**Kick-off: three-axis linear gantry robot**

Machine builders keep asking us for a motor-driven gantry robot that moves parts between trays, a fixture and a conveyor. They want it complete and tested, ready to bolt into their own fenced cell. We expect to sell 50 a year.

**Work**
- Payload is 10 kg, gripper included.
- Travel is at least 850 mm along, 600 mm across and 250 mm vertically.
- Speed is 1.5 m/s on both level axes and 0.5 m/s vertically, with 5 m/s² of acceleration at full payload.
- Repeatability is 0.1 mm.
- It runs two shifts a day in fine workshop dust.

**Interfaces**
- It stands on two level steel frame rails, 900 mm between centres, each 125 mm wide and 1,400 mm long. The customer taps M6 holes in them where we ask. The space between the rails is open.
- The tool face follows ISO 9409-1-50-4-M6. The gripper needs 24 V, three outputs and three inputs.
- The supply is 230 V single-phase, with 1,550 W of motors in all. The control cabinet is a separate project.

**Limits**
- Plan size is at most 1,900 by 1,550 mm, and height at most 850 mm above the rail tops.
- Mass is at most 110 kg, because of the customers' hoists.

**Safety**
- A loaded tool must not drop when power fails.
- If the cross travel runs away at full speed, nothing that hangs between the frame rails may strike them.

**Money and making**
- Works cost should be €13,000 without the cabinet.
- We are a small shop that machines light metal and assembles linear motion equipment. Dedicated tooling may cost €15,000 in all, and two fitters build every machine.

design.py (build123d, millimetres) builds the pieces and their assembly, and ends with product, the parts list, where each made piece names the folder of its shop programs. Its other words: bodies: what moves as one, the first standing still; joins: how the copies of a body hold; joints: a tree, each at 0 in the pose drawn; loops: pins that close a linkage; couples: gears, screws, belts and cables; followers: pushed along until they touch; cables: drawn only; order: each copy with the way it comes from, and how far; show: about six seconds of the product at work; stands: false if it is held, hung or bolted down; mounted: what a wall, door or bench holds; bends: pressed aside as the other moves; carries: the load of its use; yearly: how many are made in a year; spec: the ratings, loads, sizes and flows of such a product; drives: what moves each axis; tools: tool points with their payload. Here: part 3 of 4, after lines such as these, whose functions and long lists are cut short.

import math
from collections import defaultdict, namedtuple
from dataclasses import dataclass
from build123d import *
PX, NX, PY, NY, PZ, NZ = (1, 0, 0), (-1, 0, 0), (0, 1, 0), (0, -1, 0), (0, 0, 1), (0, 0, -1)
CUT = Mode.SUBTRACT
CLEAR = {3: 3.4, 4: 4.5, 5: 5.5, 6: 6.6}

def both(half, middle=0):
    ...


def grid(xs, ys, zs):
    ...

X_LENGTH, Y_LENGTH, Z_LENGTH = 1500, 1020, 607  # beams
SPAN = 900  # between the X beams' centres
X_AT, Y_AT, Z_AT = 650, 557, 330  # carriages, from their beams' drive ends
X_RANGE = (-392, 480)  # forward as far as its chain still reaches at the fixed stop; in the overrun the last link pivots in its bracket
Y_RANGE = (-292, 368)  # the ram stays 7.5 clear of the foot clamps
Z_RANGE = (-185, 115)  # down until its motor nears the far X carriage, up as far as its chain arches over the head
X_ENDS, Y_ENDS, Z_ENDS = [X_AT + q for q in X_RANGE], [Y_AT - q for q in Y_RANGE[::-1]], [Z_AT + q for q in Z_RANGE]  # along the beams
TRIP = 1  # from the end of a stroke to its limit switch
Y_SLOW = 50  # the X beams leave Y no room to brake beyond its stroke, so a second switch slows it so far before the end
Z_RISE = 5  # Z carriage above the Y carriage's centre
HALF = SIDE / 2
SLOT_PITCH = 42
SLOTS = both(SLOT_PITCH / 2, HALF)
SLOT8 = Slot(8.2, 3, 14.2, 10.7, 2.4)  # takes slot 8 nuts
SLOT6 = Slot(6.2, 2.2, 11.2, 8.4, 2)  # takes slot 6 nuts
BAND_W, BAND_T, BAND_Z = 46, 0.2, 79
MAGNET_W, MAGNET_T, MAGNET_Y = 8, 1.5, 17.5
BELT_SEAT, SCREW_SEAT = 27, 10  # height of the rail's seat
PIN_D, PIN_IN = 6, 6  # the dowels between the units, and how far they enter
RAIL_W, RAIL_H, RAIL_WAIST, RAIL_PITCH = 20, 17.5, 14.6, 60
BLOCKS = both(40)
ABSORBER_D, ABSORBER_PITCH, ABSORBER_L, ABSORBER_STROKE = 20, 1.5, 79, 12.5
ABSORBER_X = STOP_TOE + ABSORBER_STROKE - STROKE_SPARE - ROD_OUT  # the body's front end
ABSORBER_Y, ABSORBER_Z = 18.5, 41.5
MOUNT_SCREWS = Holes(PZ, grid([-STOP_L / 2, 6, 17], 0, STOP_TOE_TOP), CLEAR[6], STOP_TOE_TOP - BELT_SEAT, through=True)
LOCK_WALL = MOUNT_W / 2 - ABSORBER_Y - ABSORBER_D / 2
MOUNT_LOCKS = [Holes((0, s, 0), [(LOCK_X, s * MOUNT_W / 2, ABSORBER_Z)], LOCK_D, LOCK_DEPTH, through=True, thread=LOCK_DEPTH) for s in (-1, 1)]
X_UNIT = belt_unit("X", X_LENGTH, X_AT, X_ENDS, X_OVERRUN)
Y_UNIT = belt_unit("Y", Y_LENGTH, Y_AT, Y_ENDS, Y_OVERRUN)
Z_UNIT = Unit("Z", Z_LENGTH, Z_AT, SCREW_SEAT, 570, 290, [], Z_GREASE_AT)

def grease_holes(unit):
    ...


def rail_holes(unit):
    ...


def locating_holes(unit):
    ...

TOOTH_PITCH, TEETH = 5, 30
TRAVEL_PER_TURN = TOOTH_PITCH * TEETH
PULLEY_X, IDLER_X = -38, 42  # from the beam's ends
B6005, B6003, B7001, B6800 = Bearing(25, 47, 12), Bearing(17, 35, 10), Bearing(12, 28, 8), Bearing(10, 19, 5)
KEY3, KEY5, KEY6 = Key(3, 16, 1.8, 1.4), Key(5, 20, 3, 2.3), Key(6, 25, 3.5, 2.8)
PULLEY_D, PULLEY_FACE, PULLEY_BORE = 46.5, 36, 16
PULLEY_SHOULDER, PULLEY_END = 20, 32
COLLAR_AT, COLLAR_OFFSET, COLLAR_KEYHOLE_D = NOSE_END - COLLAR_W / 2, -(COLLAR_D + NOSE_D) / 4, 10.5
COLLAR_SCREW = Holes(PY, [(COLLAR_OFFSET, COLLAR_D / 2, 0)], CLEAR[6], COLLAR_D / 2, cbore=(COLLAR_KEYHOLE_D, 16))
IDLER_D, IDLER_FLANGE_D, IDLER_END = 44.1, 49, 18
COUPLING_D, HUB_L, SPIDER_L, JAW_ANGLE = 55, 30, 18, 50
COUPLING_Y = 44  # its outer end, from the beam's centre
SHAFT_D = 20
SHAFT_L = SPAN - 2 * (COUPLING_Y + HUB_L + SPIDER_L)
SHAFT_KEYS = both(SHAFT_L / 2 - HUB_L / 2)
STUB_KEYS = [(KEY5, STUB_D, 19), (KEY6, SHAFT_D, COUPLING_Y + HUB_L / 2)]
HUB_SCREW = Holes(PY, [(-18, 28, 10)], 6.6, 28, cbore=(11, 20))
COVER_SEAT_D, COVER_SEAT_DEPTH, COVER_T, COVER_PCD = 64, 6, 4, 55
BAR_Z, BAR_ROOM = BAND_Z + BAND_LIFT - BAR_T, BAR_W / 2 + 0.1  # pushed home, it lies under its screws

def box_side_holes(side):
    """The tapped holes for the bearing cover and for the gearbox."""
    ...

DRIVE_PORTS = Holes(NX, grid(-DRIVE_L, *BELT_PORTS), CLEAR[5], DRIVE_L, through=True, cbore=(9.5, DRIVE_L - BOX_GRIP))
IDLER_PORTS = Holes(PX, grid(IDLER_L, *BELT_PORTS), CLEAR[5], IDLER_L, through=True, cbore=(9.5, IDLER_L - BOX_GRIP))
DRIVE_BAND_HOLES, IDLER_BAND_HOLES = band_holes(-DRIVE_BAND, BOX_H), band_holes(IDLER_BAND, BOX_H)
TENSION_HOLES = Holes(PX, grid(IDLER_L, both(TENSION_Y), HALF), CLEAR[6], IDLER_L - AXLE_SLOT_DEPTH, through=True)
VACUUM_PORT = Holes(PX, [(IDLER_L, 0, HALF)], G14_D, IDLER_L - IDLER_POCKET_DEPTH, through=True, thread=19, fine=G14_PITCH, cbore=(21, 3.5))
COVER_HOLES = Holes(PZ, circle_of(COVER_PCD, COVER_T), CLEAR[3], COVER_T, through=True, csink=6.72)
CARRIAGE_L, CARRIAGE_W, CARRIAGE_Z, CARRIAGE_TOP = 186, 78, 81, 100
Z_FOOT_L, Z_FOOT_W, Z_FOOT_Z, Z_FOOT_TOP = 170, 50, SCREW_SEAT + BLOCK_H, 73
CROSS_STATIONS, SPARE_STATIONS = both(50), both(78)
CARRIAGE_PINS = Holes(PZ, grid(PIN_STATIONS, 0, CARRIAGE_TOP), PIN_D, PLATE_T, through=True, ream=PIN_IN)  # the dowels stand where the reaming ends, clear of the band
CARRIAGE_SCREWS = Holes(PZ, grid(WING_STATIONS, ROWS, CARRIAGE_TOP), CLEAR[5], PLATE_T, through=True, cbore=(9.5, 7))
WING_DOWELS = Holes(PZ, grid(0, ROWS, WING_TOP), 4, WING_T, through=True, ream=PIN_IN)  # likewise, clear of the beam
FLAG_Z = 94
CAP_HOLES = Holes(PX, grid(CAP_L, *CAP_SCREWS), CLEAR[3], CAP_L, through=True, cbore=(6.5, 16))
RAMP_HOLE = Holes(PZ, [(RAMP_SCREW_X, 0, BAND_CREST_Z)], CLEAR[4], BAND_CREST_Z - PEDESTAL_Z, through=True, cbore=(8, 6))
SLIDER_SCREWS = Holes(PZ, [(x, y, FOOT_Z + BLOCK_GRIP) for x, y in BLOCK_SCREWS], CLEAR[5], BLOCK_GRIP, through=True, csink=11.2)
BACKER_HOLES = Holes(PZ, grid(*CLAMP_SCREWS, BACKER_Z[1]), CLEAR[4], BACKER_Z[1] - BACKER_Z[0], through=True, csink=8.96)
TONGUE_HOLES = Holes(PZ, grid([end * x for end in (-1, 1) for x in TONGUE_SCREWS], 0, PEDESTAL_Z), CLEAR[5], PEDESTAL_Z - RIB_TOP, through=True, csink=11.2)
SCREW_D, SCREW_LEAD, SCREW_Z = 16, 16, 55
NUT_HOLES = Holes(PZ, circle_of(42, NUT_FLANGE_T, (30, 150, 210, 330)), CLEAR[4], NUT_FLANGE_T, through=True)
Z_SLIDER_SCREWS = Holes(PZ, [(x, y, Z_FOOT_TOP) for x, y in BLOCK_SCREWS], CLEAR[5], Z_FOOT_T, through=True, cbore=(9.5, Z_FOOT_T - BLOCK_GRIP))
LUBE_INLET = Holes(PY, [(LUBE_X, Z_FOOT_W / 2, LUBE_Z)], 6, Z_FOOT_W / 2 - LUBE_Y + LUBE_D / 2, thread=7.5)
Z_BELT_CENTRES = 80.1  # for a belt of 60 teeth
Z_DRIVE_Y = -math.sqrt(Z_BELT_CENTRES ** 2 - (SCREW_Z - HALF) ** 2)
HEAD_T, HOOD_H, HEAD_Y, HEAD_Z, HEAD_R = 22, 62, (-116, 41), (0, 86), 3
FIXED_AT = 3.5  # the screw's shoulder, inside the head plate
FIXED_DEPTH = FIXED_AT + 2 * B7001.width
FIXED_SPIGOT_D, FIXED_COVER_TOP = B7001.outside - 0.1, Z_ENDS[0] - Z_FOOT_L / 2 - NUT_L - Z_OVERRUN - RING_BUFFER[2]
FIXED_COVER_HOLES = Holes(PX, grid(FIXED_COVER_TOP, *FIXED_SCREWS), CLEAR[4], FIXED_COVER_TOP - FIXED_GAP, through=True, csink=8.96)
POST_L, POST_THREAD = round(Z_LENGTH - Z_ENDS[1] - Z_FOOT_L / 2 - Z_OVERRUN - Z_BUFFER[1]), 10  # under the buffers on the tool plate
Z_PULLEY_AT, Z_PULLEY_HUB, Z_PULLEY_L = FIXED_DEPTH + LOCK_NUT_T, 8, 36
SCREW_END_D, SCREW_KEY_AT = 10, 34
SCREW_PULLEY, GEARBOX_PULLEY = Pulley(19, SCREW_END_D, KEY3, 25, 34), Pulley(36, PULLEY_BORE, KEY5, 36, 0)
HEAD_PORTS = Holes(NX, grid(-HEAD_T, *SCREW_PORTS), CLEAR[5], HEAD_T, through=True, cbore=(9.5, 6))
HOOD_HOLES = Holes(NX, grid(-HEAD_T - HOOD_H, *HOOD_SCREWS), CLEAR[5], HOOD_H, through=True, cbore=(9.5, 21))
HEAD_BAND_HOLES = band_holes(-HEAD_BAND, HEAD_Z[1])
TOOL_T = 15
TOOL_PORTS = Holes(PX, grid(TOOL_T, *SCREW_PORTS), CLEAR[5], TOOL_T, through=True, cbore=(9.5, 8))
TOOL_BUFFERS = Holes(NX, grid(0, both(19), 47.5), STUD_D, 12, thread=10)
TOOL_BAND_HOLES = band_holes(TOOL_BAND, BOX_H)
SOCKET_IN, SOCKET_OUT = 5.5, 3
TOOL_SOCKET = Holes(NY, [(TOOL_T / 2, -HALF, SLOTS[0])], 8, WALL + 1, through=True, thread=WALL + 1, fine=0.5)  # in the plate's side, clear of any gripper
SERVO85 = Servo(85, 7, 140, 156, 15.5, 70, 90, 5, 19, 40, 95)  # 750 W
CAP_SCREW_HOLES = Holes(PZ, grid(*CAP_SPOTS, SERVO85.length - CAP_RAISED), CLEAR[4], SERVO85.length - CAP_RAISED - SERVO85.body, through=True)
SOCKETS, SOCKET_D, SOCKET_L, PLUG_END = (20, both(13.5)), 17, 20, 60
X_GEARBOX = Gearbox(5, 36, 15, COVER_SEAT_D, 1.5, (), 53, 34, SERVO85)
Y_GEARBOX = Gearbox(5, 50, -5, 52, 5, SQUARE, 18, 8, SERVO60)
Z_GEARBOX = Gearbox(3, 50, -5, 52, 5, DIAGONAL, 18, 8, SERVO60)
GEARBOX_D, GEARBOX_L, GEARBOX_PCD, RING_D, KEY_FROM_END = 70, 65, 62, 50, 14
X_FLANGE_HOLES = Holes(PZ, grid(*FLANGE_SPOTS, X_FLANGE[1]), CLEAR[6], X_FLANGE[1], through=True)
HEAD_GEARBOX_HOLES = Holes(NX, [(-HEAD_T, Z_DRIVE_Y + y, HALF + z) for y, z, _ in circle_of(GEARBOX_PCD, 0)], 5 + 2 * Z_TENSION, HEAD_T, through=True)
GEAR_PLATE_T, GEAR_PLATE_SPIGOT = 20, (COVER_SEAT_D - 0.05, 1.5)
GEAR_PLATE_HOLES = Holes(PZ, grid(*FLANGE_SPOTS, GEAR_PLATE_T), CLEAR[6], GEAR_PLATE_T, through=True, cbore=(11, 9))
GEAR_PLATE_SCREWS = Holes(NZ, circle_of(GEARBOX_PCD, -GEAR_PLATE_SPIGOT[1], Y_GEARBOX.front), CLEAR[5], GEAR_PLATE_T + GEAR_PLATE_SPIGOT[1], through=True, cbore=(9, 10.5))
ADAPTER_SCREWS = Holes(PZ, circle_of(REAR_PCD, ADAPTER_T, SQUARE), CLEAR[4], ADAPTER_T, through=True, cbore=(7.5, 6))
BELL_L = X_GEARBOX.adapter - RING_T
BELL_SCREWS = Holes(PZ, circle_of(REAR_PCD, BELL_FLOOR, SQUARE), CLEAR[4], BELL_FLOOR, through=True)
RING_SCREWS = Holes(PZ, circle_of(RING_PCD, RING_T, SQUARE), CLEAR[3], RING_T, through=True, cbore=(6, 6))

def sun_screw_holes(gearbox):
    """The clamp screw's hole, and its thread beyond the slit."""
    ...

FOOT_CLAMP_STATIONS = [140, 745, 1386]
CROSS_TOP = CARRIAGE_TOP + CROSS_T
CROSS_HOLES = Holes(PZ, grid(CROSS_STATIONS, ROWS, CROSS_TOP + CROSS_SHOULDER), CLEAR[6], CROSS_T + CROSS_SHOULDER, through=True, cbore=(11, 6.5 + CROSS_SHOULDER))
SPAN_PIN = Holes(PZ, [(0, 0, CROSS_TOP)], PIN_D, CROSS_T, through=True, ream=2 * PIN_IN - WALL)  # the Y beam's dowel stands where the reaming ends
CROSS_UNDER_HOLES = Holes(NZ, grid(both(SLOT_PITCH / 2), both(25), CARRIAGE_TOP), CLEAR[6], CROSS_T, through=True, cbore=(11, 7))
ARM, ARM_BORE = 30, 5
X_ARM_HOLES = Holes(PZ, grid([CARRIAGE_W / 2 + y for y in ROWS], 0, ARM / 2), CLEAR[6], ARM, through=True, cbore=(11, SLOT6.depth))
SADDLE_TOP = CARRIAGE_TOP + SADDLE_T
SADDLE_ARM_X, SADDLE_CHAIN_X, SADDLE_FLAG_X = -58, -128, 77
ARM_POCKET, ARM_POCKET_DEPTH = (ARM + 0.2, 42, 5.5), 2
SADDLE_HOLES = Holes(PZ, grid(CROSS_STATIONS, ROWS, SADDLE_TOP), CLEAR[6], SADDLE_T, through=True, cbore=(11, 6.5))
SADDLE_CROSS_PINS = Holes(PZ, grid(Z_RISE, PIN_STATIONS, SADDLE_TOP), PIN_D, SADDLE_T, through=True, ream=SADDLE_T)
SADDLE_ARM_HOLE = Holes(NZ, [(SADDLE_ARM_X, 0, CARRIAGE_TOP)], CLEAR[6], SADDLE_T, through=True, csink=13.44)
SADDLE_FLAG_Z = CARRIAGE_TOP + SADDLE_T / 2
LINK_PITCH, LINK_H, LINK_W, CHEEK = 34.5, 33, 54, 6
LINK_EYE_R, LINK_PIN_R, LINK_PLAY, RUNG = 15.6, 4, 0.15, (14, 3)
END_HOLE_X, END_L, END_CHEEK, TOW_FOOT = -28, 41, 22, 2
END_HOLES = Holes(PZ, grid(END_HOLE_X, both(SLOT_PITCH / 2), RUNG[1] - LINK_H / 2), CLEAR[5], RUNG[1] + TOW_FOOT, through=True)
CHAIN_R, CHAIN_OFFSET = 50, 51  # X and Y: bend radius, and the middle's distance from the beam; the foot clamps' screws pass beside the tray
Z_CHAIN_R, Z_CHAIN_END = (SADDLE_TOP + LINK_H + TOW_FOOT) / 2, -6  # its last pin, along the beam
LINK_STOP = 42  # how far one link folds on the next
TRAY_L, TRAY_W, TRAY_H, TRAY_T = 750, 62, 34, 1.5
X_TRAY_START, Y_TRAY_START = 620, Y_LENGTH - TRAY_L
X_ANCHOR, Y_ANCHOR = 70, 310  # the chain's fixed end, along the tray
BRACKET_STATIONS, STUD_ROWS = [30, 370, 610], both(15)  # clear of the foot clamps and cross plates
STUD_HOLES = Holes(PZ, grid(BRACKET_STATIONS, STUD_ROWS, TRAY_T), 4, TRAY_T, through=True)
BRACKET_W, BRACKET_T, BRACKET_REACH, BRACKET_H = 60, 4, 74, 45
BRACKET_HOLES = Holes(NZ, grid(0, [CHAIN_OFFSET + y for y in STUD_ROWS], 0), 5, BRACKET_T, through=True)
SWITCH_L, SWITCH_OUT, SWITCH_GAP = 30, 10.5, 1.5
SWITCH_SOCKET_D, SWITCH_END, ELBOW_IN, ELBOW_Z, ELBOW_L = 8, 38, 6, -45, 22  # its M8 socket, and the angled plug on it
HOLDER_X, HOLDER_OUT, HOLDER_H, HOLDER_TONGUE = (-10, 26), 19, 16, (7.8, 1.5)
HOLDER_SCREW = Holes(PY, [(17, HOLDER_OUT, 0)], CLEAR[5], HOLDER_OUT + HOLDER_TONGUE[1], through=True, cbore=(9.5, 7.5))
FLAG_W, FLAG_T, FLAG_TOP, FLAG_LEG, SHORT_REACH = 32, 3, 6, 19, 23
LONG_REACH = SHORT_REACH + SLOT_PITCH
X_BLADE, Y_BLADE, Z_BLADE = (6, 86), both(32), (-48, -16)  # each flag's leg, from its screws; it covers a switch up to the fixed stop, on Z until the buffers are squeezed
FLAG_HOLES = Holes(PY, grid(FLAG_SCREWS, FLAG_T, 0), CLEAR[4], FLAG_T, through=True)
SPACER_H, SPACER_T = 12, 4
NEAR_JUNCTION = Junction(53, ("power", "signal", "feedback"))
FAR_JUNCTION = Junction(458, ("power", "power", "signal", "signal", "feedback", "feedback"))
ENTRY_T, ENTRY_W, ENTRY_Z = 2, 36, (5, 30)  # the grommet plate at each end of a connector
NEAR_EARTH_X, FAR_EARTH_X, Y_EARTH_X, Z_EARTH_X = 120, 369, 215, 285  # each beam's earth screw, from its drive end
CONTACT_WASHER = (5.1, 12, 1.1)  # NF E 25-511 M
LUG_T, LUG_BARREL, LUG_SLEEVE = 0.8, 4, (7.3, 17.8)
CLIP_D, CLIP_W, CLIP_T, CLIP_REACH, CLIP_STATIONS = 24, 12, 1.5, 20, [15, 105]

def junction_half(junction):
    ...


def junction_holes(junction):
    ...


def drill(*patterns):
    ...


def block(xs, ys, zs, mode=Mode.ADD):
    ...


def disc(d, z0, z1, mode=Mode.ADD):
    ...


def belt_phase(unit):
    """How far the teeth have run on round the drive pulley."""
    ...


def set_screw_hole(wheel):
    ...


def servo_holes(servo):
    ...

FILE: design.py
def make_chain_link():
    """Eyes at x = 0, pins at x = LINK_PITCH; it folds toward +z, and not backward."""
    relief, inside, lap = LINK_H / 2 * math.tan(math.radians(LINK_STOP / 2)), LINK_W / 2 - CHEEK, CHEEK / 2 + LINK_PLAY / 2
    with BuildPart() as part:
        with BuildSketch(Plane.XZ.offset(inside)):
            Polygon((0, -LINK_H / 2), (LINK_PITCH, -LINK_H / 2), (LINK_PITCH, 0), (LINK_PITCH - relief, LINK_H / 2), (relief, LINK_H / 2), (0, 0), align=None)
            with Locations((0, 0), (LINK_PITCH, 0)):
                Circle(LINK_EYE_R)
        extrude(amount=CHEEK)
        with Locations(Plane.XZ):
            disc(2 * (LINK_EYE_R + 2 * LINK_PLAY), inside, inside + lap, CUT)
            disc(2 * (LINK_PIN_R + LINK_PLAY), inside, LINK_W / 2, CUT)
            with Locations((LINK_PITCH, 0)):
                disc(2 * (LINK_EYE_R + 2 * LINK_PLAY), LINK_W / 2 - lap, LINK_W / 2, CUT)
                disc(2 * LINK_PIN_R, inside, LINK_W / 2)
        with Locations(*grid(LINK_PITCH / 2, -inside / 2, both((LINK_H - RUNG[1]) / 2))):
            Box(RUNG[0], inside, RUNG[1])
        mirror(about=Plane.XZ)
    return part.part


def make_chain_end(pins, locking=False):
    """An end bracket, with pins for the first link's eyes or eyes for the last link's pins. A locking one lets its link fold toward -z only."""
    t, floor, toe = (CHEEK - LINK_PLAY) / 2, RUNG[1] - LINK_H / 2, -LINK_EYE_R - 2.4
    inside, sole = LINK_W / 2 - (CHEEK if pins else t), -LINK_H / 2 - (0 if pins else TOW_FOOT)
    with BuildPart() as part:
        with BuildSketch(Plane.XZ.offset(inside)):
            Circle(LINK_EYE_R)
            Polygon((0, 10), (-12, 10), (-END_CHEEK, 0), (-END_CHEEK, sole), (toe, sole), (toe, -8), (0, -8), align=None)
            if locking:  # the square shoulder that the links have, which stops them folding backward
                Polygon((-END_CHEEK, 0), (0, 0), (0, LINK_H / 2), (-END_CHEEK, LINK_H / 2), align=None)
            if not pins:
                Circle(LINK_PIN_R + LINK_PLAY, mode=CUT)
        extrude(amount=t)
        if pins:
            with Locations(Plane.XZ):
                disc(2 * LINK_PIN_R, inside, LINK_W / 2)
        block((-END_L, toe), (-LINK_W / 2, 0), (sole, floor))
        mirror(about=Plane.XZ)
        with GridLocations(1, 8, 1, 4):  # the comb that the cables are tied to
            block((-END_L, 7 - END_L), both(1.5), (sole, floor), CUT)
        drill(END_HOLES)
    return part.part


def make_cable_clip():
    with BuildPart() as part:
        block((-CLIP_REACH, CLIP_W / 2), both(CLIP_W / 2), (0, 2 * CLIP_T))
        fillet(part.edges().filter_by(Axis.Z).group_by(Axis.X)[-1], 4)
        with Locations(Plane.XZ * Pos(-CLIP_REACH, CLIP_D / 2 + CLIP_T)):
            disc(CLIP_D + 2 * CLIP_T, *both(CLIP_W / 2))
            disc(CLIP_D, *both(CLIP_W / 2), CUT)
        disc(CLEAR[6], 0, 2 * CLIP_T, CUT)
    return part.part


# ================================================================ where each copy goes, and in which order
places, bodies = defaultdict(list), defaultdict(list, frame=[])
joins, joints, loops, couples, followers, bends, order = [], [], [], [], [], [], []


def frame(origin, x, z):
    return Location(Plane(origin, x_dir=x, z_dir=z))


def spot(at, point=(0, 0, 0)):
    return [round(v, 3) for v in (at * Pos(*point)).position]


def way(at, direction):
    return [round(v, 6) for v in (at * Pos(*direction)).position - at.position]


class Group:
    """A sub-assembly, with the frame that its pieces are placed in and the body that most of them belong to."""

    def __init__(self, name, at, body):
        self.name, self.at, self.body, self.steps = name, at, body, []

    def fit(self, piece, where=Location(), body=None):
        copies = []
        for place in where if isinstance(where, list) else [where]:
            places[piece].append(self.at * place)
            copies.append(f"{piece}-{len(places[piece])}")
        bodies[body or self.body] += copies
        return copies

    def step(self, copies, side=PZ, travel=100):
        self.steps.append({"put": copies, "from": way(self.at, side), "travel": travel} if self.steps else {"put": copies})
        return list(copies)

    def put(self, piece, where=Location(), side=PZ, travel=100, body=None):
        return self.step(self.fit(piece, where, body), side, travel)

    def screw(self, piece, seats, at=Location(), travel=80, body=None):
        return self.put(piece, [at * s for s in seats], way(at * seats[0], PZ), travel, body)

    def lay(self, piece, where, how, body=None):
        self.steps.append({"put": self.fit(piece, where, body), "in_place": how})
        return self.steps[-1]["put"][0]

    def take(self, group, side=PZ, travel=100):
        order.append({"group": group.name, "steps": group.steps})
        self.step(["@" + group.name], side, travel)

    def hinge(self, name, at, **more):
        joints.append({"name": name, "type": "hinge", "on": self.body, "moves": name, "at": spot(self.at * at), "axis": way(self.at * at, PZ), **more})

    def bearing(self, name, at, side, inner=None, outer=None):
        return self.step(self.fit(f"Inner ring {name}", at, inner) + self.fit(f"Outer ring {name}", at, outer), side)


STAND_HEIGHT = Z_LENGTH + TOOL_T - Z_AT - Z_RISE - HALF - CROSS_TOP  # the ram's tip is at z = 0
BASE = Pos(0, 0, STAND_HEIGHT)
NEAR, FAR = BASE, BASE * Pos(0, SPAN, 0)
BRIDGE = BASE * frame((X_AT - HALF, (SPAN + Y_LENGTH) / 2, CROSS_TOP + HALF), NY, PX)
RAM = BRIDGE * frame((Y_AT, -Z_RISE - Z_AT, CROSS_TOP + SADDLE_TOP), PY, NZ)
FLIP = Rot(180, 0, 0)
ABOUT = Rot(0, 0, 180)
PULLEY_AXIS = frame((PULLEY_X, 0, HALF), PZ, NY)  # z toward the motor
DEGREES_PER_MM = 360 / TRAVEL_PER_TURN


def in_side_slot(x, side, z):
    return frame((x, side * (HALF - SLOT8.lip), z), PX, (0, side, 0))


def in_back_slot(x, y):
    return frame((x, y, SLOT8.lip), PX, NZ)


def on_shaft(key, d, z):
    return frame((d / 2 - key.shaft, 0, z), PZ, PX)


def build_guide(g, unit, nuts, moving):
    """Beam, slot nuts, magnets and rail. Gives the beam, the slider built aside, and the copies that lift the band."""
    beam_copy, = g.put(f"{unit.axis} beam")
    g.step([nut for piece, where in nuts.items() for nut in g.fit(piece, where)], PX, unit.length + 30)
    for strip in g.put(f"{unit.axis} magnet strip", [Pos(0, y, BAND_Z) for y in both(MAGNET_Y)]):
        joins.append([strip, beam_copy, "glue"])  # self-adhesive
    joins.extend([plug, beam_copy, "snap"] for plug in g.put("Grease plug", grease_holes(unit).places(), PY))
    rail = Pos(unit.rail_middle, 0, unit.seat)
    g.put(f"{unit.axis} rail", rail)
    g.screw("Screw M5x16", rail_holes(unit).seats(), rail)
    s = Group(f"{g.name} slider", g.at * Pos(unit.at, 0, 0), moving)
    slider = s.put("Z slider" if unit is Z_UNIT else "Slider")
    s.put(f"{unit.axis} ball block", [Pos(x, 0, unit.seat) for x in BLOCKS], NZ)
    s.screw(*("Screw M5x10", Z_SLIDER_SCREWS.seats()) if unit is Z_UNIT else ("Countersunk M5x10", SLIDER_SCREWS.seats()))
    ramps = s.put("Band ramp", [Location(), ABOUT])
    ramps += s.screw("Screw M4x12", [turn * RAMP_HOLE.seats()[0] for turn in (Location(), ABOUT)])
    joins.extend([pin, slider[0], "press"] for pin in s.put("Dowel", WING_DOWELS.places(-PIN_IN)))
    if unit is Z_UNIT:
        nut = frame((-Z_FOOT_L / 2, 0, SCREW_Z), PY, NX)
        s.step(s.fit("Ball nut", nut) + s.fit("Ball screw", Pos(-unit.at, 0, 0) * SCREW_AXIS, "z screw"), NX, unit.length)
        s.screw("Screw M4x20", NUT_HOLES.seats(), nut)  # they stay loose until both end plates are on and the nut is run up to the head
        s.screw("Grease nipple", LUBE_INLET.seats())
    return beam_copy, s, slider + ramps


def build_absorbers(g, unit, end, slider):
    """End 0 is the drive end, 1 the idler end. The absorbers are set to their block's face and locked before it goes into the beam."""
    at = Pos(unit.stops[end], 0, 0) * Rot(0, 0, 180 * end)
    s = Group(f"{g.name} stop {end + 1}", g.at * at, g.body)
    s.put("Absorber block")
    for y, lock in zip(both(ABSORBER_Y), MOUNT_LOCKS):
        front, name = frame((ABSORBER_X, y, ABSORBER_Z), PZ, PX), f"absorber {len(followers) + 1}"
        _, rod = s.step(s.fit("Shock absorber", front) + s.fit("Absorber rod", front, name), NX)
        s.step(s.fit("Tipped set screw", lock.places(-LOCK_WALL)) + s.fit("Brass tip", lock.places(-LOCK_WALL)), lock.out, 20)
        slide(name, g.body, name, spot(s.at * front), way(s.at, NX), (0, ABSORBER_STROKE))
        followers.append({"joint": name, "between": [rod, slider], "toward": -1})  # its own spring pushes the rod out
    g.take(s, way(at, NX), unit.length / 4)
    g.screw("Screw M6x16", MOUNT_SCREWS.seats(), at)


def build_belt_end(g, unit, end, moving):
    """Clamp and holder are screwed together on the belt's end outside the beam, slid in, and screwed to the slider through the beam's mouth."""
    at = Pos(unit.at, 0, 0) * Rot(0, 0, 180 - 180 * end)
    c = Group(f"{g.name} belt end {end + 1}", g.at * at, moving)
    pair = c.put("Belt clamp") + c.put("Belt holder")
    c.screw("Countersunk M4x12", BACKER_HOLES.seats())
    g.take(c, way(at, PX), unit.length)
    g.screw("Countersunk M5x12", TONGUE_HOLES.seats()[2:], at, body=moving)
    return pair


def build_band_bar(g, holes, screw):
    """The screws stay loose until the band is in."""
    x = holes.spots[0][0]
    g.put("Band bar", Pos(x, 0, BAR_Z), NX if x > 0 else PX)
    g.screw(screw, holes.seats())


def close_carriage(g, unit, lifting, moving, turn=Location()):
    band = g.lay(f"{unit.axis} band", Location(), "threaded")
    bends.extend([band, copy] for copy in lifting)
    middle = Pos(unit.at, 0, 0)
    over = g.put("Carriage plate", middle * turn, body=moving)
    g.screw("Screw M5x12", CARRIAGE_SCREWS.seats(), middle, body=moving)
    for end in (middle * t * Pos(CARRIAGE_L / 2, 0, 0) for t in (Location(), ABOUT)):
        over = over + g.put("Carriage cover", end, body=moving)
        g.screw("Screw M3x12", CAP_HOLES.seats(), end, 40, moving)
    bends.extend([band, copy] for copy in over)
    if unit is not Y_UNIT:
        joins.extend([pin, over[0], "press"] for pin in g.screw("Dowel 6x12", CARRIAGE_PINS.places(-PIN_IN), middle, body=moving))


def switch_nuts(stations, side, slot):
    return [in_side_slot(x + HOLDER_SCREW.spots[0][0], side, slot) for x in stations]


def trips(ends, blade, past=TRIP):
    """Where two switches stand that a flag reaches `past` the ends of its stroke."""
    return [end + edge + beyond for end, edge, beyond in zip(ends, blade, both(past))]


def build_switches(g, stations, side, slot, flag_leg, turns):
    """Switches that face the flag, each turned with its plug. Gives the places where their leads leave."""
    holders = [Pos(x, side * HALF, slot) * (FLIP if side < 0 else Location()) for x in stations]
    faces = [Pos(x, side * (HALF + SWITCH_OUT), flag_leg - SWITCH_GAP) * Rot(0, 0, turn) for x, turn in zip(stations, turns)]
    g.put("Switch holder", holders, (0, side, 0))
    g.screw("Screw M5x20", [h * HOLDER_SCREW.seats()[0] for h in holders])
    g.put("Limit switch", faces, NZ)
    g.put("Switch nut", [Pos(x, side * (HALF + SWITCH_OUT), slot - HOLDER_H / 2) * FLIP for x in stations], NZ)
    g.put("Switch plug", faces, NZ, 15)
    return [g.at * face * Pos(ELBOW_L, 0, ELBOW_Z) for face in faces]


def build_flag(g, piece, at, body):
    g.put("Flag spacer", at * Rot(-90, 0, 0), way(at, PY), body=body)
    g.put(piece, at * Pos(0, SPACER_T, 0), way(at, PY), body=body)
    g.screw("Screw M4x14", FLAG_HOLES.seats(SPACER_T), at, body=body)


def build_earth(g, nut, turn):
    """A lug on a washer whose points cut through the anodising. Gives the place where its wire leaves."""
    at, lift = nut * Pos(0, 0, SLOT8.lip) * Rot(0, 0, turn), CONTACT_WASHER[2]
    for piece, z in (("Contact washer", 0), ("Earth lug", lift), ("Screw M5x10", lift + LUG_T)):
        g.screw(piece, [Pos(0, 0, z)], at, 30)
    return g.at * at * Pos(LUG_SLEEVE[1], 0, lift + LUG_BARREL / 2)


def build_cover(g, piece, side):
    at = frame((PULLEY_X, side * (HALF - COVER_SEAT_DEPTH), HALF), PZ, (0, side, 0))
    g.put(piece, at, (0, side, 0))
    g.screw("Countersunk M3x10", COVER_HOLES.seats(), at)


def build_belt_unit(g, unit, nuts, moving, slide, shaft, idler, covers, stub=0):
    beam_copy, slider, lifting = build_guide(g, unit, nuts, moving)
    g.take(slider, PX, unit.length + 50)
    for end in (0, 1):
        build_absorbers(g, unit, end, lifting[0])
    for holes in locating_holes(unit):
        joins.extend([pin, beam_copy, "press"] for pin in g.put("Dowel", holes.places(-6), holes.out))

    # The open belt is pushed through the beam's hollow and folded back, with a slack loop at each end for pulley and idler.
    # A new one goes in the same way, with the carriage and its load left on the rail.
    belt = g.lay(f"{unit.axis} belt", frame((PULLEY_X, 0, HALF), PX, NY), "threaded")
    holding = build_belt_end(g, unit, 0, moving) + build_belt_end(g, unit, 1, moving)

    d = Group(f"{g.name} drive end", g.at, g.body)
    d.put("Drive box")
    build_cover(d, covers[1], 1)
    build_band_bar(d, DRIVE_BAND_HOLES, "Countersunk M3x6")
    g.take(d, NX)
    g.screw("Screw M5x65", DRIVE_PORTS.seats(), travel=130)
    spin = PULLEY_AXIS * Rot(0, 0, (TOOTH_PITCH / 2 - belt_phase(unit)) * DEGREES_PER_MM)
    p = Group(f"{g.name} pulley", g.at * spin, shaft)
    pulley, = p.put("Drive pulley" if slide else "Far pulley")
    for turn in (Location(), FLIP):  # pressed by their inner rings, up to the shoulders
        inner, _ = p.bearing("6005", turn * Pos(0, 0, PULLEY_SHOULDER), way(turn, PZ), outer=g.body)
        joins.append([inner, pulley, "press"])
    outward = FLIP if stub > 0 else Location()
    if stub:
        s = Group(f"{g.name} stub", p.at * outward, shaft)
        joins.append([*s.put("Stub shaft"), pulley, "glue"])  # retaining compound takes up the play; the key carries the torque
        s.put("Key 5x20", on_shaft(*STUB_KEYS[0]), PX)
        p.take(s, way(outward, PZ))
    g.take(p, NY, 150)  # through the slack loop, up to the first cover
    build_cover(g, covers[0], -1)

    end = Pos(unit.length, 0, 0)
    idler_axis = end * frame((IDLER_X, 0, HALF), PX, PY)
    w = Group(f"{g.name} idler", g.at * idler_axis, g.body)
    wheel, = w.put("Idler", body=idler)
    for turn in (Location(), FLIP):
        _, outer = w.bearing("6003", turn * Pos(0, 0, IDLER_END - B6003.width), way(turn, PZ), outer=idler)
        joins.append([outer, wheel, "press"])
        if turn is not FLIP:
            w.put("Idler sleeve", side=NZ)
    w.put("Idler axle")
    for turn in (Location(), FLIP):
        w.put("Circlip 17", turn * Pos(0, 0, IDLER_END), way(turn, PZ))
    g.take(w, PY)
    i = Group(f"{g.name} idler end", g.at * end, g.body)
    i.put("Idler box")
    i.screw("Port plug", VACUUM_PORT.seats())
    build_band_bar(i, IDLER_BAND_HOLES, "Countersunk M3x6")
    g.take(i, PX)
    g.screw("Screw M5x65", IDLER_PORTS.seats(), end, 130)
    g.screw("Washer M6", TENSION_HOLES.seats(), end)
    g.screw("Screw M6x70", TENSION_HOLES.seats(1.6), end)

    close_carriage(g, unit, lifting, moving)
    if slide:
        g.hinge(shaft, PULLEY_AXIS * FLIP)
        couples.append({"follows": shaft, "drive": slide, "ratio": DEGREES_PER_MM * sum(way(g.at, PX)), "between": [pulley, holding[0]], "belt": belt})
    g.hinge(idler, idler_axis)
    couples.append({"follows": idler, "drive": shaft, "between": [wheel, pulley], "belt": belt})
    if stub:
        g.put("Key 6x25", spin * outward * on_shaft(*STUB_KEYS[1]), way(spin, PX), body=shaft)
        build_hub(g, "Outer hub", spin * outward * Pos(0, 0, COUPLING_Y), f"Stub shaft-{len(places['Stub shaft'])}")
        g.put("Coupling spider", spin * outward * Pos(0, 0, COUPLING_Y + HUB_L), (0, stub, 0), body=shaft)
    return spin


def build_hub(g, piece, at, shaft_copy):
    joins.append([*g.put(piece, at, way(at, PZ), body="x shaft"), shaft_copy, "clamp"])
    g.screw("Screw M6x20", HUB_SCREW.seats(), at, body="x shaft")


def build_gearbox(g, axis, gearbox, at, spin, output):
    """The gearbox with its key, built aside; spin is the output shaft's place."""
    b = Group(f"{axis} gearbox", g.at, g.body)
    rotor = f"{axis.lower()} rotor"
    _, carrier, sun = b.step(b.fit(f"{axis} gear housing", at) + b.fit(f"{axis} planet carrier", spin, output) + b.fit(f"{axis} sun shaft", at, rotor))
    b.put("Key 5x20", spin * on_shaft(KEY5, PULLEY_BORE, KEY_FROM_END - gearbox.shaft_l), way(spin, PX), body=output)
    g.hinge(rotor, at * FLIP)
    couples.append({"follows": rotor, "drive": output, "ratio": gearbox.ratio, "between": [sun, carrier], "unit": True})
    return b


def mount_gearbox(g, axis, gearbox, screws):
    """Its keyed shaft enters the last drive pulley, and the collar is closed through the key hole: 60 N m by friction, for 35 at the most."""
    at, shaft, pulley = PULLEY_AXIS * Pos(0, 0, COLLAR_AT), f"{axis.lower()} shaft", f"Drive pulley-{len(places['Drive pulley'])}"
    collar, = g.put("Clamp collar", at, NY, body=shaft)
    g.take(gearbox, NY)
    g.screw("Screw M6x20", screws.seats(), PULLEY_AXIS * Pos(0, 0, HALF))
    g.screw("Screw M6x16", COLLAR_SCREW.seats(), at, body=shaft)
    joins.extend([[collar, pulley, "clamp"], [pulley, f"{axis} planet carrier-1", "clamp"]])


def build_motor(g, axis, gearbox, at):
    """Adapter and motor on the gearbox. Gives the places where its two cables leave."""
    servo, rear, rotor = gearbox.servo, at * Pos(0, 0, GEARBOX_L), f"{axis.lower()} rotor"
    if servo is SERVO85:
        g.put("Motor bell", rear, way(at, PZ))
        g.screw("Screw M4x30", BELL_SCREWS.seats(), rear)
        g.put("Motor ring", rear * Pos(0, 0, BELL_L), way(at, PZ))
        g.screw("Screw M3x12", RING_SCREWS.seats(BELL_L), rear)
    else:
        g.put("Motor adapter", rear, way(at, PZ), 30)
        g.screw("Screw M4x20", ADAPTER_SCREWS.seats(), rear, 40)
    face = rear * Pos(0, 0, gearbox.adapter)
    box = face * Pos(servo.side / 2, 0, servo.box_at)
    m = Group(f"{axis} motor", g.at, g.body)  # as it is sold
    copies = m.fit(f"{axis} motor rotor", face, rotor) + m.fit(f"{axis} connector box", box) + m.fit(f"{axis} encoder", face * Pos(0, 0, servo.body))
    for piece in ("stator", "flange", "cap", "rating plate"):
        copies += m.fit(f"{axis} motor {piece}", face)
    if axis == "Z":
        copies += m.fit("Z brake", face * Pos(0, 0, servo.body - 28))
    m.step(copies)
    if servo is SERVO85:
        m.screw("Screw M4x20", CAP_SCREW_HOLES.seats(), face)
    g.take(m, way(at, PZ), 60)
    g.screw("Screw M5x30" if servo is SERVO85 else "Screw M5x16", servo_holes(servo).seats(), face, 160)
    g.screw("Screw M5x16", sun_screw_holes(gearbox)[0].seats(), at, body=rotor)  # through the key hole
    joins.append([f"{axis} sun shaft-1", copies[0], "clamp"])
    sockets = [box * Pos(*s) for s in grid(*SOCKETS, 0)]
    g.step(g.fit("Encoder plug", sockets[0]) + g.fit("Motor plug", sockets[1]), way(at, NZ), 15)
    return [g.at * s * Pos(0, 0, -PLUG_END) for s in sockets]


def build_tray(g, at, toward, slot):
    """A chain tray on three brackets; `toward` is the side of the tray that the beam is on, `slot` its slot's height above the tray."""
    brackets = [at * Pos(x, toward * CHAIN_OFFSET, -BRACKET_T) * (ABOUT if toward > 0 else Location()) for x in BRACKET_STATIONS]
    g.put("Tray bracket", brackets, way(brackets[0], PY))
    for piece, lift in (("Washer M5", 0), ("Screw M5x14", 1)):
        g.screw(piece, [b * frame((0, BRACKET_T + lift, slot + BRACKET_T), PX, PY) for b in brackets])
    t = Group(f"{g.name} tray", g.at * at, g.body)
    tray, = t.put("Chain tray")
    joins.extend([stud, tray, "press"] for stud in t.put("Stud M4", [s * FLIP for s in STUD_HOLES.places()]))  # self-clinching, and set before the paint
    g.take(t, way(at, PZ))
    g.screw("Nut M4", [b * s for b in brackets for s in BRACKET_HOLES.seats()], travel=10)


def build_junction(g, junction, housing, entry):
    at = frame((junction.x, HALF, HALF), PX, PY)
    g.step(g.fit(housing, at) + g.fit(entry, [at * turn * Pos(junction_half(junction), 0, 0) for turn in (Location(), ABOUT)]), PY)
    g.screw("Screw M5x12", junction_holes(junction).seats(), at)


def build_clips(g, clips):
    g.screw("Cable clip", clips)
    g.screw("Button screw M6x12", [clip * Pos(0, 0, 2 * CLIP_T) for clip in clips])


def junction_nuts(junction):
    return [in_side_slot(junction.x + dx, 1, HALF + dz) * ABOUT for dx, dz, _ in junction_holes(junction).spots]

def slide(name, on, moves, at, axis, travel):
    joints.append({"name": name, "type": "slide", "on": on, "moves": moves, "at": at, "axis": axis, "range": travel})


slide("x", "frame", "bridge", spot(NEAR, (X_AT, 0, BELT_SEAT + RAIL_H / 2)), PX, X_RANGE)
slide("y", "bridge", "saddle", spot(BRIDGE, (Y_AT, 0, BELT_SEAT + RAIL_H / 2)), PY, Y_RANGE)
slide("z", "saddle", "ram", spot(RAM, (Z_AT, 0, SCREW_SEAT + RAIL_H / 2)), PZ, Z_RANGE)

# ---------------------------------------------------------------- near X unit, with the drive
near = Group("near X unit", NEAR, "frame")
X_SWITCHES = trips(X_ENDS, X_BLADE)
NEAR_EARTH = in_side_slot(NEAR_EARTH_X, 1, SLOTS[1])
x_spin = build_belt_unit(near, X_UNIT, {"Slot nut M5": switch_nuts(X_SWITCHES, 1, SLOTS[1]) + junction_nuts(NEAR_JUNCTION) + [NEAR_EARTH]},
                         "bridge", "x", "x shaft", "near idler", ("Open cover", "Open cover"), 1)
x_face = PULLEY_AXIS * Pos(0, 0, HALF)
mount_gearbox(near, "X", build_gearbox(near, "X", X_GEARBOX, x_face, x_spin * Pos(0, 0, HALF), "x shaft"), X_FLANGE_HOLES)
x_plugs = build_motor(near, "X", X_GEARBOX, x_face)
x_switches = build_switches(near, X_SWITCHES, 1, SLOTS[1], FLAG_Z - SHORT_REACH, [135, 180])
build_flag(near, "X flag", Pos(X_AT, CARRIAGE_W / 2, FLAG_Z), "bridge")
build_junction(near, NEAR_JUNCTION, "Base connector", "Cable entry")
near_lug = build_earth(near, NEAR_EARTH, 90)
MOTOR_CLIP = frame(box_side_holes(1)[1].spots[0], PZ, PY)  # keeps the motor's cables off the coupling
build_clips(near, [MOTOR_CLIP])

# ---------------------------------------------------------------- far X unit, with the chain's tray
far = Group("far X unit", FAR, "frame")
TRAY_DROP = 2 * CHAIN_R + TRAY_T - TOW_FOOT  # from the top of a chain's arm to the underside of its tray
X_TRAY = Pos(X_TRAY_START, HALF + CHAIN_OFFSET, CARRIAGE_TOP + ARM - TRAY_DROP)
FAR_EARTH = in_side_slot(FAR_EARTH_X, 1, SLOTS[1])
FAR_NUTS = [in_side_slot(X_TRAY_START + x, 1, SLOTS[1]) for x in BRACKET_STATIONS] + junction_nuts(FAR_JUNCTION) + [FAR_EARTH]
build_belt_unit(far, X_UNIT, {"Slot nut M5": FAR_NUTS}, "bridge", None, "x shaft", "far idler", ("Open cover", "Blind cover"), -1)
build_junction(far, FAR_JUNCTION, "Far base connector", "Far cable entry")
far_lug = build_earth(far, FAR_EARTH, 90)
build_tray(far, X_TRAY, -1, SLOTS[1] - X_TRAY.position.Z)
x_arm = Group("X arm", FAR * frame((X_AT + SPARE_STATIONS[1], -CARRIAGE_W / 2, CARRIAGE_TOP + ARM / 2), PY, PZ), "bridge")
x_arm.put("X chain arm")
x_arm.put("Arm nut", [Pos(x, 0, ARM / 2 - SLOT6.lip) for x in both(SLOT_PITCH / 2, CARRIAGE_W / 2 + HALF + CHAIN_OFFSET)], PX)
far.take(x_arm)
far.screw("Screw M6x30", X_ARM_HOLES.seats(), FAR.inverse() * x_arm.at, body="bridge")

link_shaft = Group("connecting shaft", NEAR * x_spin * Pos(0, 0, -SPAN / 2), "x shaft")
link_shaft.put("Connecting shaft")
link_shaft.put("Key 6x25", [on_shaft(KEY6, SHAFT_D, z) for z in SHAFT_KEYS], PX)
for shaft_end in (Location(), FLIP):
    build_hub(link_shaft, "Inner hub", shaft_end * Pos(0, 0, SHAFT_L / 2 - HUB_L), "Connecting shaft-1")

# ---------------------------------------------------------------- Y unit
cross = Group("Y unit", BRIDGE, "bridge")
Y_SWITCHES = sorted(trips(Y_ENDS, Y_BLADE) + trips(Y_ENDS, Y_BLADE, -Y_SLOW))
CROSS_PLATES = [BRIDGE.inverse() * x_beam * Pos(X_AT, 0, 0) for x_beam in (NEAR, FAR)]
Y_TRAY = frame((Y_TRAY_START, SADDLE_ARM_X - Z_RISE - ARM / 2 + TRAY_DROP, -CHAIN_OFFSET), PX, NY)
Y_EARTH = in_back_slot(Y_EARTH_X, 0)
y_spin = build_belt_unit(cross, Y_UNIT, {
    "Slot nut M6": [in_side_slot(x, 1, z) for x, _, z in (spot(p, s) for p in CROSS_PLATES for s in CROSS_UNDER_HOLES.spots)]
    + [in_back_slot(x, 0) for x in CLIP_STATIONS],
    "Slot nut M5": switch_nuts(Y_SWITCHES, 1, SLOTS[0]) + [in_back_slot(Y_TRAY_START + x, 0) for x in BRACKET_STATIONS] + [Y_EARTH]},
    "saddle", "y", "y shaft", "y idler", ("Open cover", "Blind cover"))
y_plate = PULLEY_AXIS * Pos(0, 0, HALF)
y_face = y_plate * Pos(0, 0, GEAR_PLATE_T)
y_gear = build_gearbox(cross, "Y", Y_GEARBOX, y_face, y_spin * Pos(0, 0, HALF + GEAR_PLATE_T), "y shaft")
y_gear.put("Gearbox plate", y_plate, PY)
y_gear.screw("Screw M5x20", GEAR_PLATE_SCREWS.seats(), y_plate)
mount_gearbox(cross, "Y", y_gear, GEAR_PLATE_HOLES)
y_plugs = build_motor(cross, "Y", Y_GEARBOX, y_face)
y_switches = build_switches(cross, Y_SWITCHES, 1, SLOTS[0], FLAG_Z - LONG_REACH, [225] * 4)
build_flag(cross, "Y flag", Pos(Y_AT, CARRIAGE_W / 2, FLAG_Z), "saddle")
build_tray(cross, Y_TRAY, 1, Y_TRAY.position.Y)
CLIPS = [frame((x, 0, 0), NY, NZ) for x in CLIP_STATIONS]
build_clips(cross, CLIPS)
y_lug = build_earth(cross, Y_EARTH, 180)
for plate_name, plate_at in zip(("near", "far"), CROSS_PLATES):
    plate = Group(f"{plate_name} cross plate", BRIDGE * plate_at, "bridge")
    joins.append((plate.put("Cross plate") + plate.put("Dowel 6x12", SPAN_PIN.places(-SPAN_PIN.ream)))[::-1] + ["press"])
    cross.take(plate, PY)
cross.screw("Screw M6x14", [p * s for p in CROSS_PLATES for s in CROSS_UNDER_HOLES.seats()])

# ---------------------------------------------------------------- Z unit
upright = Group("Z unit", RAM, "ram")
Z_BELT = frame((0, 0, SCREW_Z), (0, Z_DRIVE_Y, HALF - SCREW_Z), NX)
SCREW_AXIS, Z_OUTPUT = Z_BELT * Rot(0, 0, 90), Z_BELT * Pos(Z_BELT_CENTRES, 0, 0) * Rot(0, 0, 90)
Z_SWITCHES = trips(Z_ENDS, [SADDLE_FLAG_X - x for x in Z_BLADE[::-1]])
Z_EARTH = in_side_slot(Z_EARTH_X, -1, SLOTS[1])
Z_NUTS = switch_nuts(Z_SWITCHES, -1, SLOTS[1]) + [in_back_slot(Z_CHAIN_END - END_HOLE_X, y) for y in both(SLOT_PITCH / 2)] + [Z_EARTH]
_, z_slider, z_lifting = build_guide(upright, Z_UNIT, {"Slot nut M5": Z_NUTS}, "saddle")
upright.take(z_slider, NX, Z_LENGTH + 50)
for centring in locating_holes(Z_UNIT):
    upright.screw("Centring sleeve", centring.places(-centring.depth))
head = Group("head", RAM, "ram")
head.put("Head plate")
for ring_at in (FIXED_AT + B7001.width, FIXED_AT):
    head.bearing("7001", SCREW_AXIS * Pos(0, 0, ring_at), PX, inner="z screw")
build_band_bar(head, HEAD_BAND_HOLES, "Countersunk M3x10")
head.put("Bearing cover", side=PX)
head.screw("Countersunk M4x12", FIXED_COVER_HOLES.seats())
joins.append([*head.put("Ring buffer", frame((FIXED_COVER_TOP, 0, SCREW_Z), PY, PX), PX), "Bearing cover-1", "glue"])
upright.take(head, NX)
upright.put("Bearing nut", SCREW_AXIS * Pos(0, 0, FIXED_DEPTH), NX, body="z screw")
z_end = Pos(Z_LENGTH, 0, 0)
foot = Group("tool end", RAM * z_end, "ram")
foot.put("Tool plate")
foot.screw("Long standoff", TOOL_BUFFERS.seats())
foot.screw("Z buffer", TOOL_BUFFERS.seats(POST_L))
build_band_bar(foot, TOOL_BAND_HOLES, "Countersunk M3x6")
joins.append([upright.bearing("6800", z_end * SCREW_AXIS * FLIP, PX, inner="z screw")[0], "Ball screw-1", "press"])
upright.take(foot, PX)
upright.screw("Screw M5x30", HEAD_PORTS.seats())
upright.screw("Screw M5x20", TOOL_PORTS.seats(), z_end)
close_carriage(upright, Z_UNIT, z_lifting, "saddle", ABOUT)
upright.hinge("z screw", SCREW_AXIS)
upright.hinge("z shaft", Z_OUTPUT)
couples.append({"follows": "z screw", "drive": "z", "ratio": 360 / SCREW_LEAD, "between": ["Ball screw-1", "Ball nut-1"], "unit": True})
couples.append({"follows": "z shaft", "drive": "z screw", "between": ["Gearbox pulley-1", "Screw pulley-1"], "belt": "Z belt-1"})
z_face = frame((0, Z_DRIVE_Y, HALF), NZ, PX)
z_gear = build_gearbox(upright, "Z", Z_GEARBOX, z_face, Z_OUTPUT * FLIP, "z shaft")
z_plugs = build_motor(z_gear, "Z", Z_GEARBOX, z_face)
upright.take(z_gear, PX, Z_LENGTH + 60)
upright.screw("Washer M5", HEAD_GEARBOX_HOLES.seats())
upright.screw("Bolt M5x30", HEAD_GEARBOX_HOLES.seats(1))  # a spanner reaches them under the taut belt
upright.put("Key 3x16", SCREW_AXIS * on_shaft(KEY3, SCREW_END_D, SCREW_KEY_AT), way(SCREW_AXIS, PX), body="z screw")
for z_pulley, z_wheel, z_axis, z_body in (("Screw pulley", SCREW_PULLEY, SCREW_AXIS, "z screw"), ("Gearbox pulley", GEARBOX_PULLEY, Z_OUTPUT, "z shaft")):
    upright.put(z_pulley, z_axis * Pos(0, 0, Z_PULLEY_AT), NX, body=z_body)
    key_top = z_wheel.bore / 2 - z_wheel.key.shaft + z_wheel.key.side
    upright.screw("Set screw M5x6", set_screw_hole(z_wheel).places(key_top + 6 - z_wheel.hub / 2), z_axis * Pos(0, 0, Z_PULLEY_AT), body=z_body)
    if z_wheel.flange:  # the loose belt is hung over the flanged pulley, and the plain one then slides into it
        upright.lay("Z belt", Z_BELT * Pos(0, 0, Z_PULLEY_AT + (Z_PULLEY_HUB + Z_PULLEY_L) / 2), "wound")
upright.put("Belt cover", side=NX)
upright.screw("Screw M5x50", HOOD_HOLES.seats())
upright.screw("Tool socket", TOOL_SOCKET.seats(), z_end, 30)
z_lug = build_earth(upright, Z_EARTH, -90)
z_switches = build_switches(upright, Z_SWITCHES, -1, SLOTS[1], SADDLE_FLAG_Z - SHORT_REACH, [0, 180])

z_carriage = Pos(Z_AT, 0, 0)
Y_ARM = frame((SADDLE_ARM_X, 0, SADDLE_TOP - ARM_POCKET_DEPTH), PZ, NX)
saddle = Group("saddle", RAM * z_carriage, "saddle")
saddle.put("Saddle plate")
joins.extend([pin, "Saddle plate-1", "press"] for pin in saddle.screw("Dowel 6x24", SADDLE_CROSS_PINS.places(-PIN_IN)))  # through the cross plate into the Y carriage
saddle.put("Y chain arm", Y_ARM)
saddle.screw("Countersunk M6x20", SADDLE_ARM_HOLE.seats())
saddle.put("Arm nut", [Y_ARM * Pos(x, 0, ARM / 2 - SLOT6.lip) for x in both(SLOT_PITCH / 2, ARM_POCKET_DEPTH + CROSS_TOP + CHAIN_OFFSET)])
upright.take(saddle)
upright.screw("Screw M6x14", SADDLE_HOLES.seats(), z_carriage, body="saddle")
build_flag(upright, "Z flag", z_carriage * Pos(SADDLE_FLAG_X, -CARRIAGE_W / 2, SADDLE_FLAG_Z) * ABOUT, "saddle")
y_carriage = RAM.inverse() * BRIDGE * Pos(Y_AT, 0, 0)
upright.put("Cross plate", y_carriage, body="saddle")
upright.screw("Screw M6x14", CROSS_UNDER_HOLES.seats(), y_carriage, body="saddle")

# ---------------------------------------------------------------- the gantry
gantry = Group("gantry", Location(), "frame")
gantry.take(near)
gantry.take(link_shaft, PY)
gantry.take(far, PY)  # its clamps are tightened last, once the dowelled bridge has set it parallel and square
for clamp_side in (Location(), ABOUT):
    gantry.put("Foot clamp", [x_beam * Pos(x, 0, 0) * clamp_side * Pos(0, HALF, 0) for x_beam in (NEAR, FAR) for x in FOOT_CLAMP_STATIONS], way(clamp_side, PY), 6)
gantry.take(cross, PZ, 200)
gantry.screw("Screw M6x16", [BRIDGE * p * s for p in CROSS_PLATES for s in CROSS_HOLES.seats()], body="bridge")
gantry.take(upright, PX, 300)
gantry.screw("Screw M6x16", CROSS_HOLES.seats(), RAM * y_carriage, 130, "saddle")

# ---------------------------------------------------------------- cable chains
# A chain's frame lies at its first pin: x along the fixed run toward the bend, z toward the moving run.
# `backed` is the length of the moving run that lies against something, and so stays straight.
Chain = namedtuple("Chain", "axis at tow links radius sense backed fixed moving")
X_CHAIN = Chain("x", FAR * X_TRAY * Pos(X_ANCHOR - END_HOLE_X, 0, TRAY_T + LINK_H / 2), X_AT + SPARE_STATIONS[1] - X_TRAY_START - X_ANCHOR,
                20, CHAIN_R, 1, 0, "frame", "bridge")
Y_CHAIN = Chain("y", BRIDGE * Y_TRAY * Pos(Y_ANCHOR - END_HOLE_X, 0, TRAY_T + LINK_H / 2), Y_AT - Y_TRAY_START - Y_ANCHOR,
                18, CHAIN_R, -1, 0, "bridge", "saddle")
Z_ANCHOR = Z_AT + SADDLE_CHAIN_X + END_HOLE_X
Z_CHAIN = Chain("z", RAM * frame((Z_ANCHOR, 0, SADDLE_TOP + LINK_H / 2), NX, NZ), Z_ANCHOR - Z_CHAIN_END,
                18, Z_CHAIN_R, 1, Z_CHAIN_END + HEAD_T + HOOD_H - 4, "saddle", "ram")
CHAINS = (X_CHAIN, Y_CHAIN, Z_CHAIN)


def chain_links(chain, travel=0):
    """Each link's first pin and heading, with the axis moved by `travel`: a straight, two quarter circles and a straight."""
    tow = chain.tow + chain.sense * travel
    straight = (chain.links * LINK_PITCH - math.pi * chain.radius + tow) / 2
    lean = max(0, chain.backed + tow - straight)
    tight, wide = both(lean, chain.radius)

    def on_path(s, straight):
        a = (s - straight) / wide
        b = (a - math.pi / 2) * wide / tight
        if a < 0:
            return s, 0
        if b < 0:
            return straight + wide * math.sin(a), wide * (1 - math.cos(a))
        if b < math.pi / 2:
            return straight + wide - tight * (1 - math.cos(b)), wide + tight * math.sin(b)
        return straight + wide - tight * (1 + b - math.pi / 2), wide + tight

    for _ in range(8):
        s, pins = 0, [(0, 0)]
        while len(pins) <= chain.links:
            for _ in range(8):
                s += LINK_PITCH - math.dist(on_path(s, straight), pins[-1])
            pins.append(on_path(s, straight))
        straight += (tow - pins[-1][0]) / 2
    return [(a, abs(math.degrees(math.atan2(b[1] - a[1], b[0] - a[0])))) for a, b in zip(pins, pins[1:])]


def chain_folds(chain, travel=0):
    headings = [0] + [heading for _, heading in chain_links(chain, travel)]
    return {f"{chain.axis} chain {k + 1}": b - a for k, (a, b) in enumerate(zip(headings, headings[1:]))}


def link_places(chain):
    return [chain.at * Pos(x, 0, z) * Rot(0, -heading, 0) for (x, z), heading in chain_links(chain)]


def tow_place(chain):
    return chain.at * Pos(chain.tow, 0, 2 * chain.radius)


def build_chain(chain):
    """The Z chain stands free, so both its brackets lock; those of the lying chains pivot."""
    anchor, kind = (chain.at * FLIP, "Locking") if chain is Z_CHAIN else (chain.at, "Chain")
    gantry.put(f"{kind} anchor", anchor, way(anchor, PZ), TRAY_H, chain.fixed)
    gantry.screw("Button screw M5x12", END_HOLES.seats(), anchor, 40, chain.fixed)
    if chain is not Z_CHAIN:
        gantry.screw("Nut M5", [s * FLIP for s in END_HOLES.places(-RUNG[1] - TRAY_T)], anchor, 10, chain.fixed)
    gantry.put(f"{kind} tow end", tow_place(chain), way(chain.at, PZ), 40, chain.moving)
    gantry.screw("Button screw M5x14" if chain is Z_CHAIN else "Button screw M5x12", END_HOLES.seats(), tow_place(chain), 40, chain.moving)
    previous = chain.fixed
    for (name, fold), at in zip(chain_folds(chain).items(), link_places(chain)):
        gantry.lay("Chain link", at, "opened", name)
        gantry.hinge(name, at * Rot(90, 0, 0), on=previous, range=[-fold, LINK_STOP - fold], limp=True)
        previous = name
    loops.append({"between": [previous, chain.moving], "at": spot(tow_place(chain)), "axis": way(chain.at, PY)})


for cable_chain in CHAINS:
    build_chain(cable_chain)
order += gantry.steps


# ---------------------------------------------------------------- cables
POWER, FEEDBACK, TOOL_LINE, LEAD, EARTH = 7, 6, 5, 3, 3  # diameters; chain cables, which bear a moving bend of 5 diameters
BEND, BUNDLE_BEND = 3.2, 32  # least radius: in diameters for one cable, in millimetres for the bundle
IN_SLOT = HALF - (SLOT8.lip + SLOT8.depth) / 2  # a cable in a T-slot, from the beam's centre


def run(body, start, corners, radius):
    """Stations (body, point, heading) along straights with round corners. A corner gives the coordinates that change."""
    points = [Vector(start)]
    for corner in corners:
        points.append(Vector(*[corner.get(axis, was) for axis, was in zip("xyz", points[-1])]))
    ways = [(b - a).normalized() for a, b in zip(points, points[1:])]
    stations = [(body, points[0], ways[0])]
    for point, a, b in zip(points[1:], ways, ways[1:]):
        setback = radius * math.tan(math.radians(a.get_angle(b)) / 2)
        stations += [(body, point - a * setback, a), (body, point + b * setback, b)]
    return stations + [(body, points[-1], ways[-1])]


def above_base(at, point=(0, 0, 0)):
    return Vector(spot(BASE.inverse() * at, point))


def through_chain(chain):
    return [(name, above_base(at, (LINK_PITCH / 2, 0, 0)), Vector(way(at, PX))) for name, at in zip(chain_folds(chain), link_places(chain))]


def strand(stations, lane):
    """One cable of a bundle, which keeps its lane round every bend."""
    offset, last, result = Vector(0, *lane), stations[0][2], []
    for body, point, heading in stations:
        offset -= (last + heading) * (offset.dot(heading) / (1 + last.dot(heading)))
        result.append((body, point + offset, heading))
        last = heading
    return result


def cable(d, stations, corners, end):
    """A cable along the stations, and from there round its own corners to a plug or switch."""
    body, start, _ = stations[-1]
    stations = stations[:-1] + run(body, start, corners + [dict(zip("xyz", above_base(end)))], BEND * d)
    return {"d": d, "finish": "black rubber", "through": [[body, spot(BASE, p), way(BASE, h)] for body, p, h in stations]}


def before(outlet, distance):
    """The corner from which a lead runs straight into a slanted plug."""
    return dict(zip("xyz", above_base(outlet, (distance, 0, 0))))


def entry_x(junction, end):
    return junction.x + end * (junction_half(junction) + ENTRY_T)


X_TOW, Y_TOW, Z_TOW = (above_base(tow_place(c)) for c in CHAINS)
X_FIXED, Y_FIXED, Z_FIXED = (above_base(c.at) for c in CHAINS)
CLIP = above_base(BRIDGE * CLIPS[0], (-CLIP_REACH, 0, CLIP_D / 2 + CLIP_T))
RAM_AXIS = above_base(RAM, (0, 0, HALF))
TO_BRIDGE = (run("frame", (entry_x(FAR_JUNCTION, 1), SPAN + HALF + 18, HALF),
                 [dict(x=540), dict(x=600, y=X_FIXED.Y, z=X_FIXED.Z), dict(x=X_FIXED.X - LINK_PITCH / 2)], BUNDLE_BEND)
             + through_chain(X_CHAIN) + [("bridge", X_TOW - Vector(LINK_PITCH / 2, 0, 0), Vector(NX))])
TO_CLIPS = TO_BRIDGE[:-1] + run("bridge", TO_BRIDGE[-1][1], [dict(x=705), dict(y=1058), dict(x=CLIP.X), dict(y=1010), dict(y=965, z=CLIP.Z + 3), dict(y=848)], BUNDLE_BEND)
TO_RAM = (TO_CLIPS[:-1] + run("bridge", TO_CLIPS[-1][1], [dict(y=830), dict(y=780, x=Y_FIXED.X), dict(y=750), dict(y=705, z=Y_FIXED.Z), dict(y=Y_FIXED.Y + LINK_PITCH / 2)], BUNDLE_BEND)
          + through_chain(Y_CHAIN)
          + run("saddle", Y_TOW + Vector(0, LINK_PITCH / 2, 0),
                [dict(y=428), dict(x=606), dict(x=662, y=Z_FIXED.Y), dict(x=Z_FIXED.X), dict(z=Z_FIXED.Z - LINK_PITCH / 2)], BUNDLE_BEND)
          + through_chain(Z_CHAIN) + [("ram", Z_TOW - Vector(0, 0, LINK_PITCH / 2), Vector(NZ))])


def from_near_junction(end, y, z):
    return [("frame", Vector(entry_x(NEAR_JUNCTION, end), y, z), None)]


def x_motor_cable(d, plug, y, behind, rise):
    """Under the coupling, through the clip, behind the drive box and the gearbox, and over the motor's flange."""
    goal, low = above_base(plug), MOTOR_CLIP.position.Z - CLIP_REACH
    return cable(d, from_near_junction(-1, y, 27), [dict(x=8), dict(x=-24, z=low), dict(x=behind), dict(y=rise), dict(z=goal.Z), dict(x=goal.X)], plug)


def y_motor_cable(d, plug, lane):
    goal = above_base(plug)
    return cable(d, strand(TO_BRIDGE, lane), [dict(x=goal.X), dict(z=190), dict(z=250, y=goal.Y)], plug)


def z_motor_cable(d, plug, lane, across):
    goal = above_base(plug)
    return cable(d, strand(TO_RAM, lane), [dict(z=across), dict(x=goal.X, y=goal.Y)], plug)


BESIDE_X, BESIDE_Z = HALF + SWITCH_OUT, RAM_AXIS.Y + HALF + SWITCH_OUT
ON_BRACKETS = above_base(BRIDGE * Y_TRAY).Z + LEAD / 2
X_TAILS, Z_TAILS = ([above_base(s) for s in switches] for switches in (x_switches, z_switches))
Z_SLOT, SOCKET_BACK = above_base(RAM, (0, -IN_SLOT, SLOTS[0])), RAM * z_end * TOOL_SOCKET.places(-SOCKET_IN - TOOL_LINE / 2)[0]
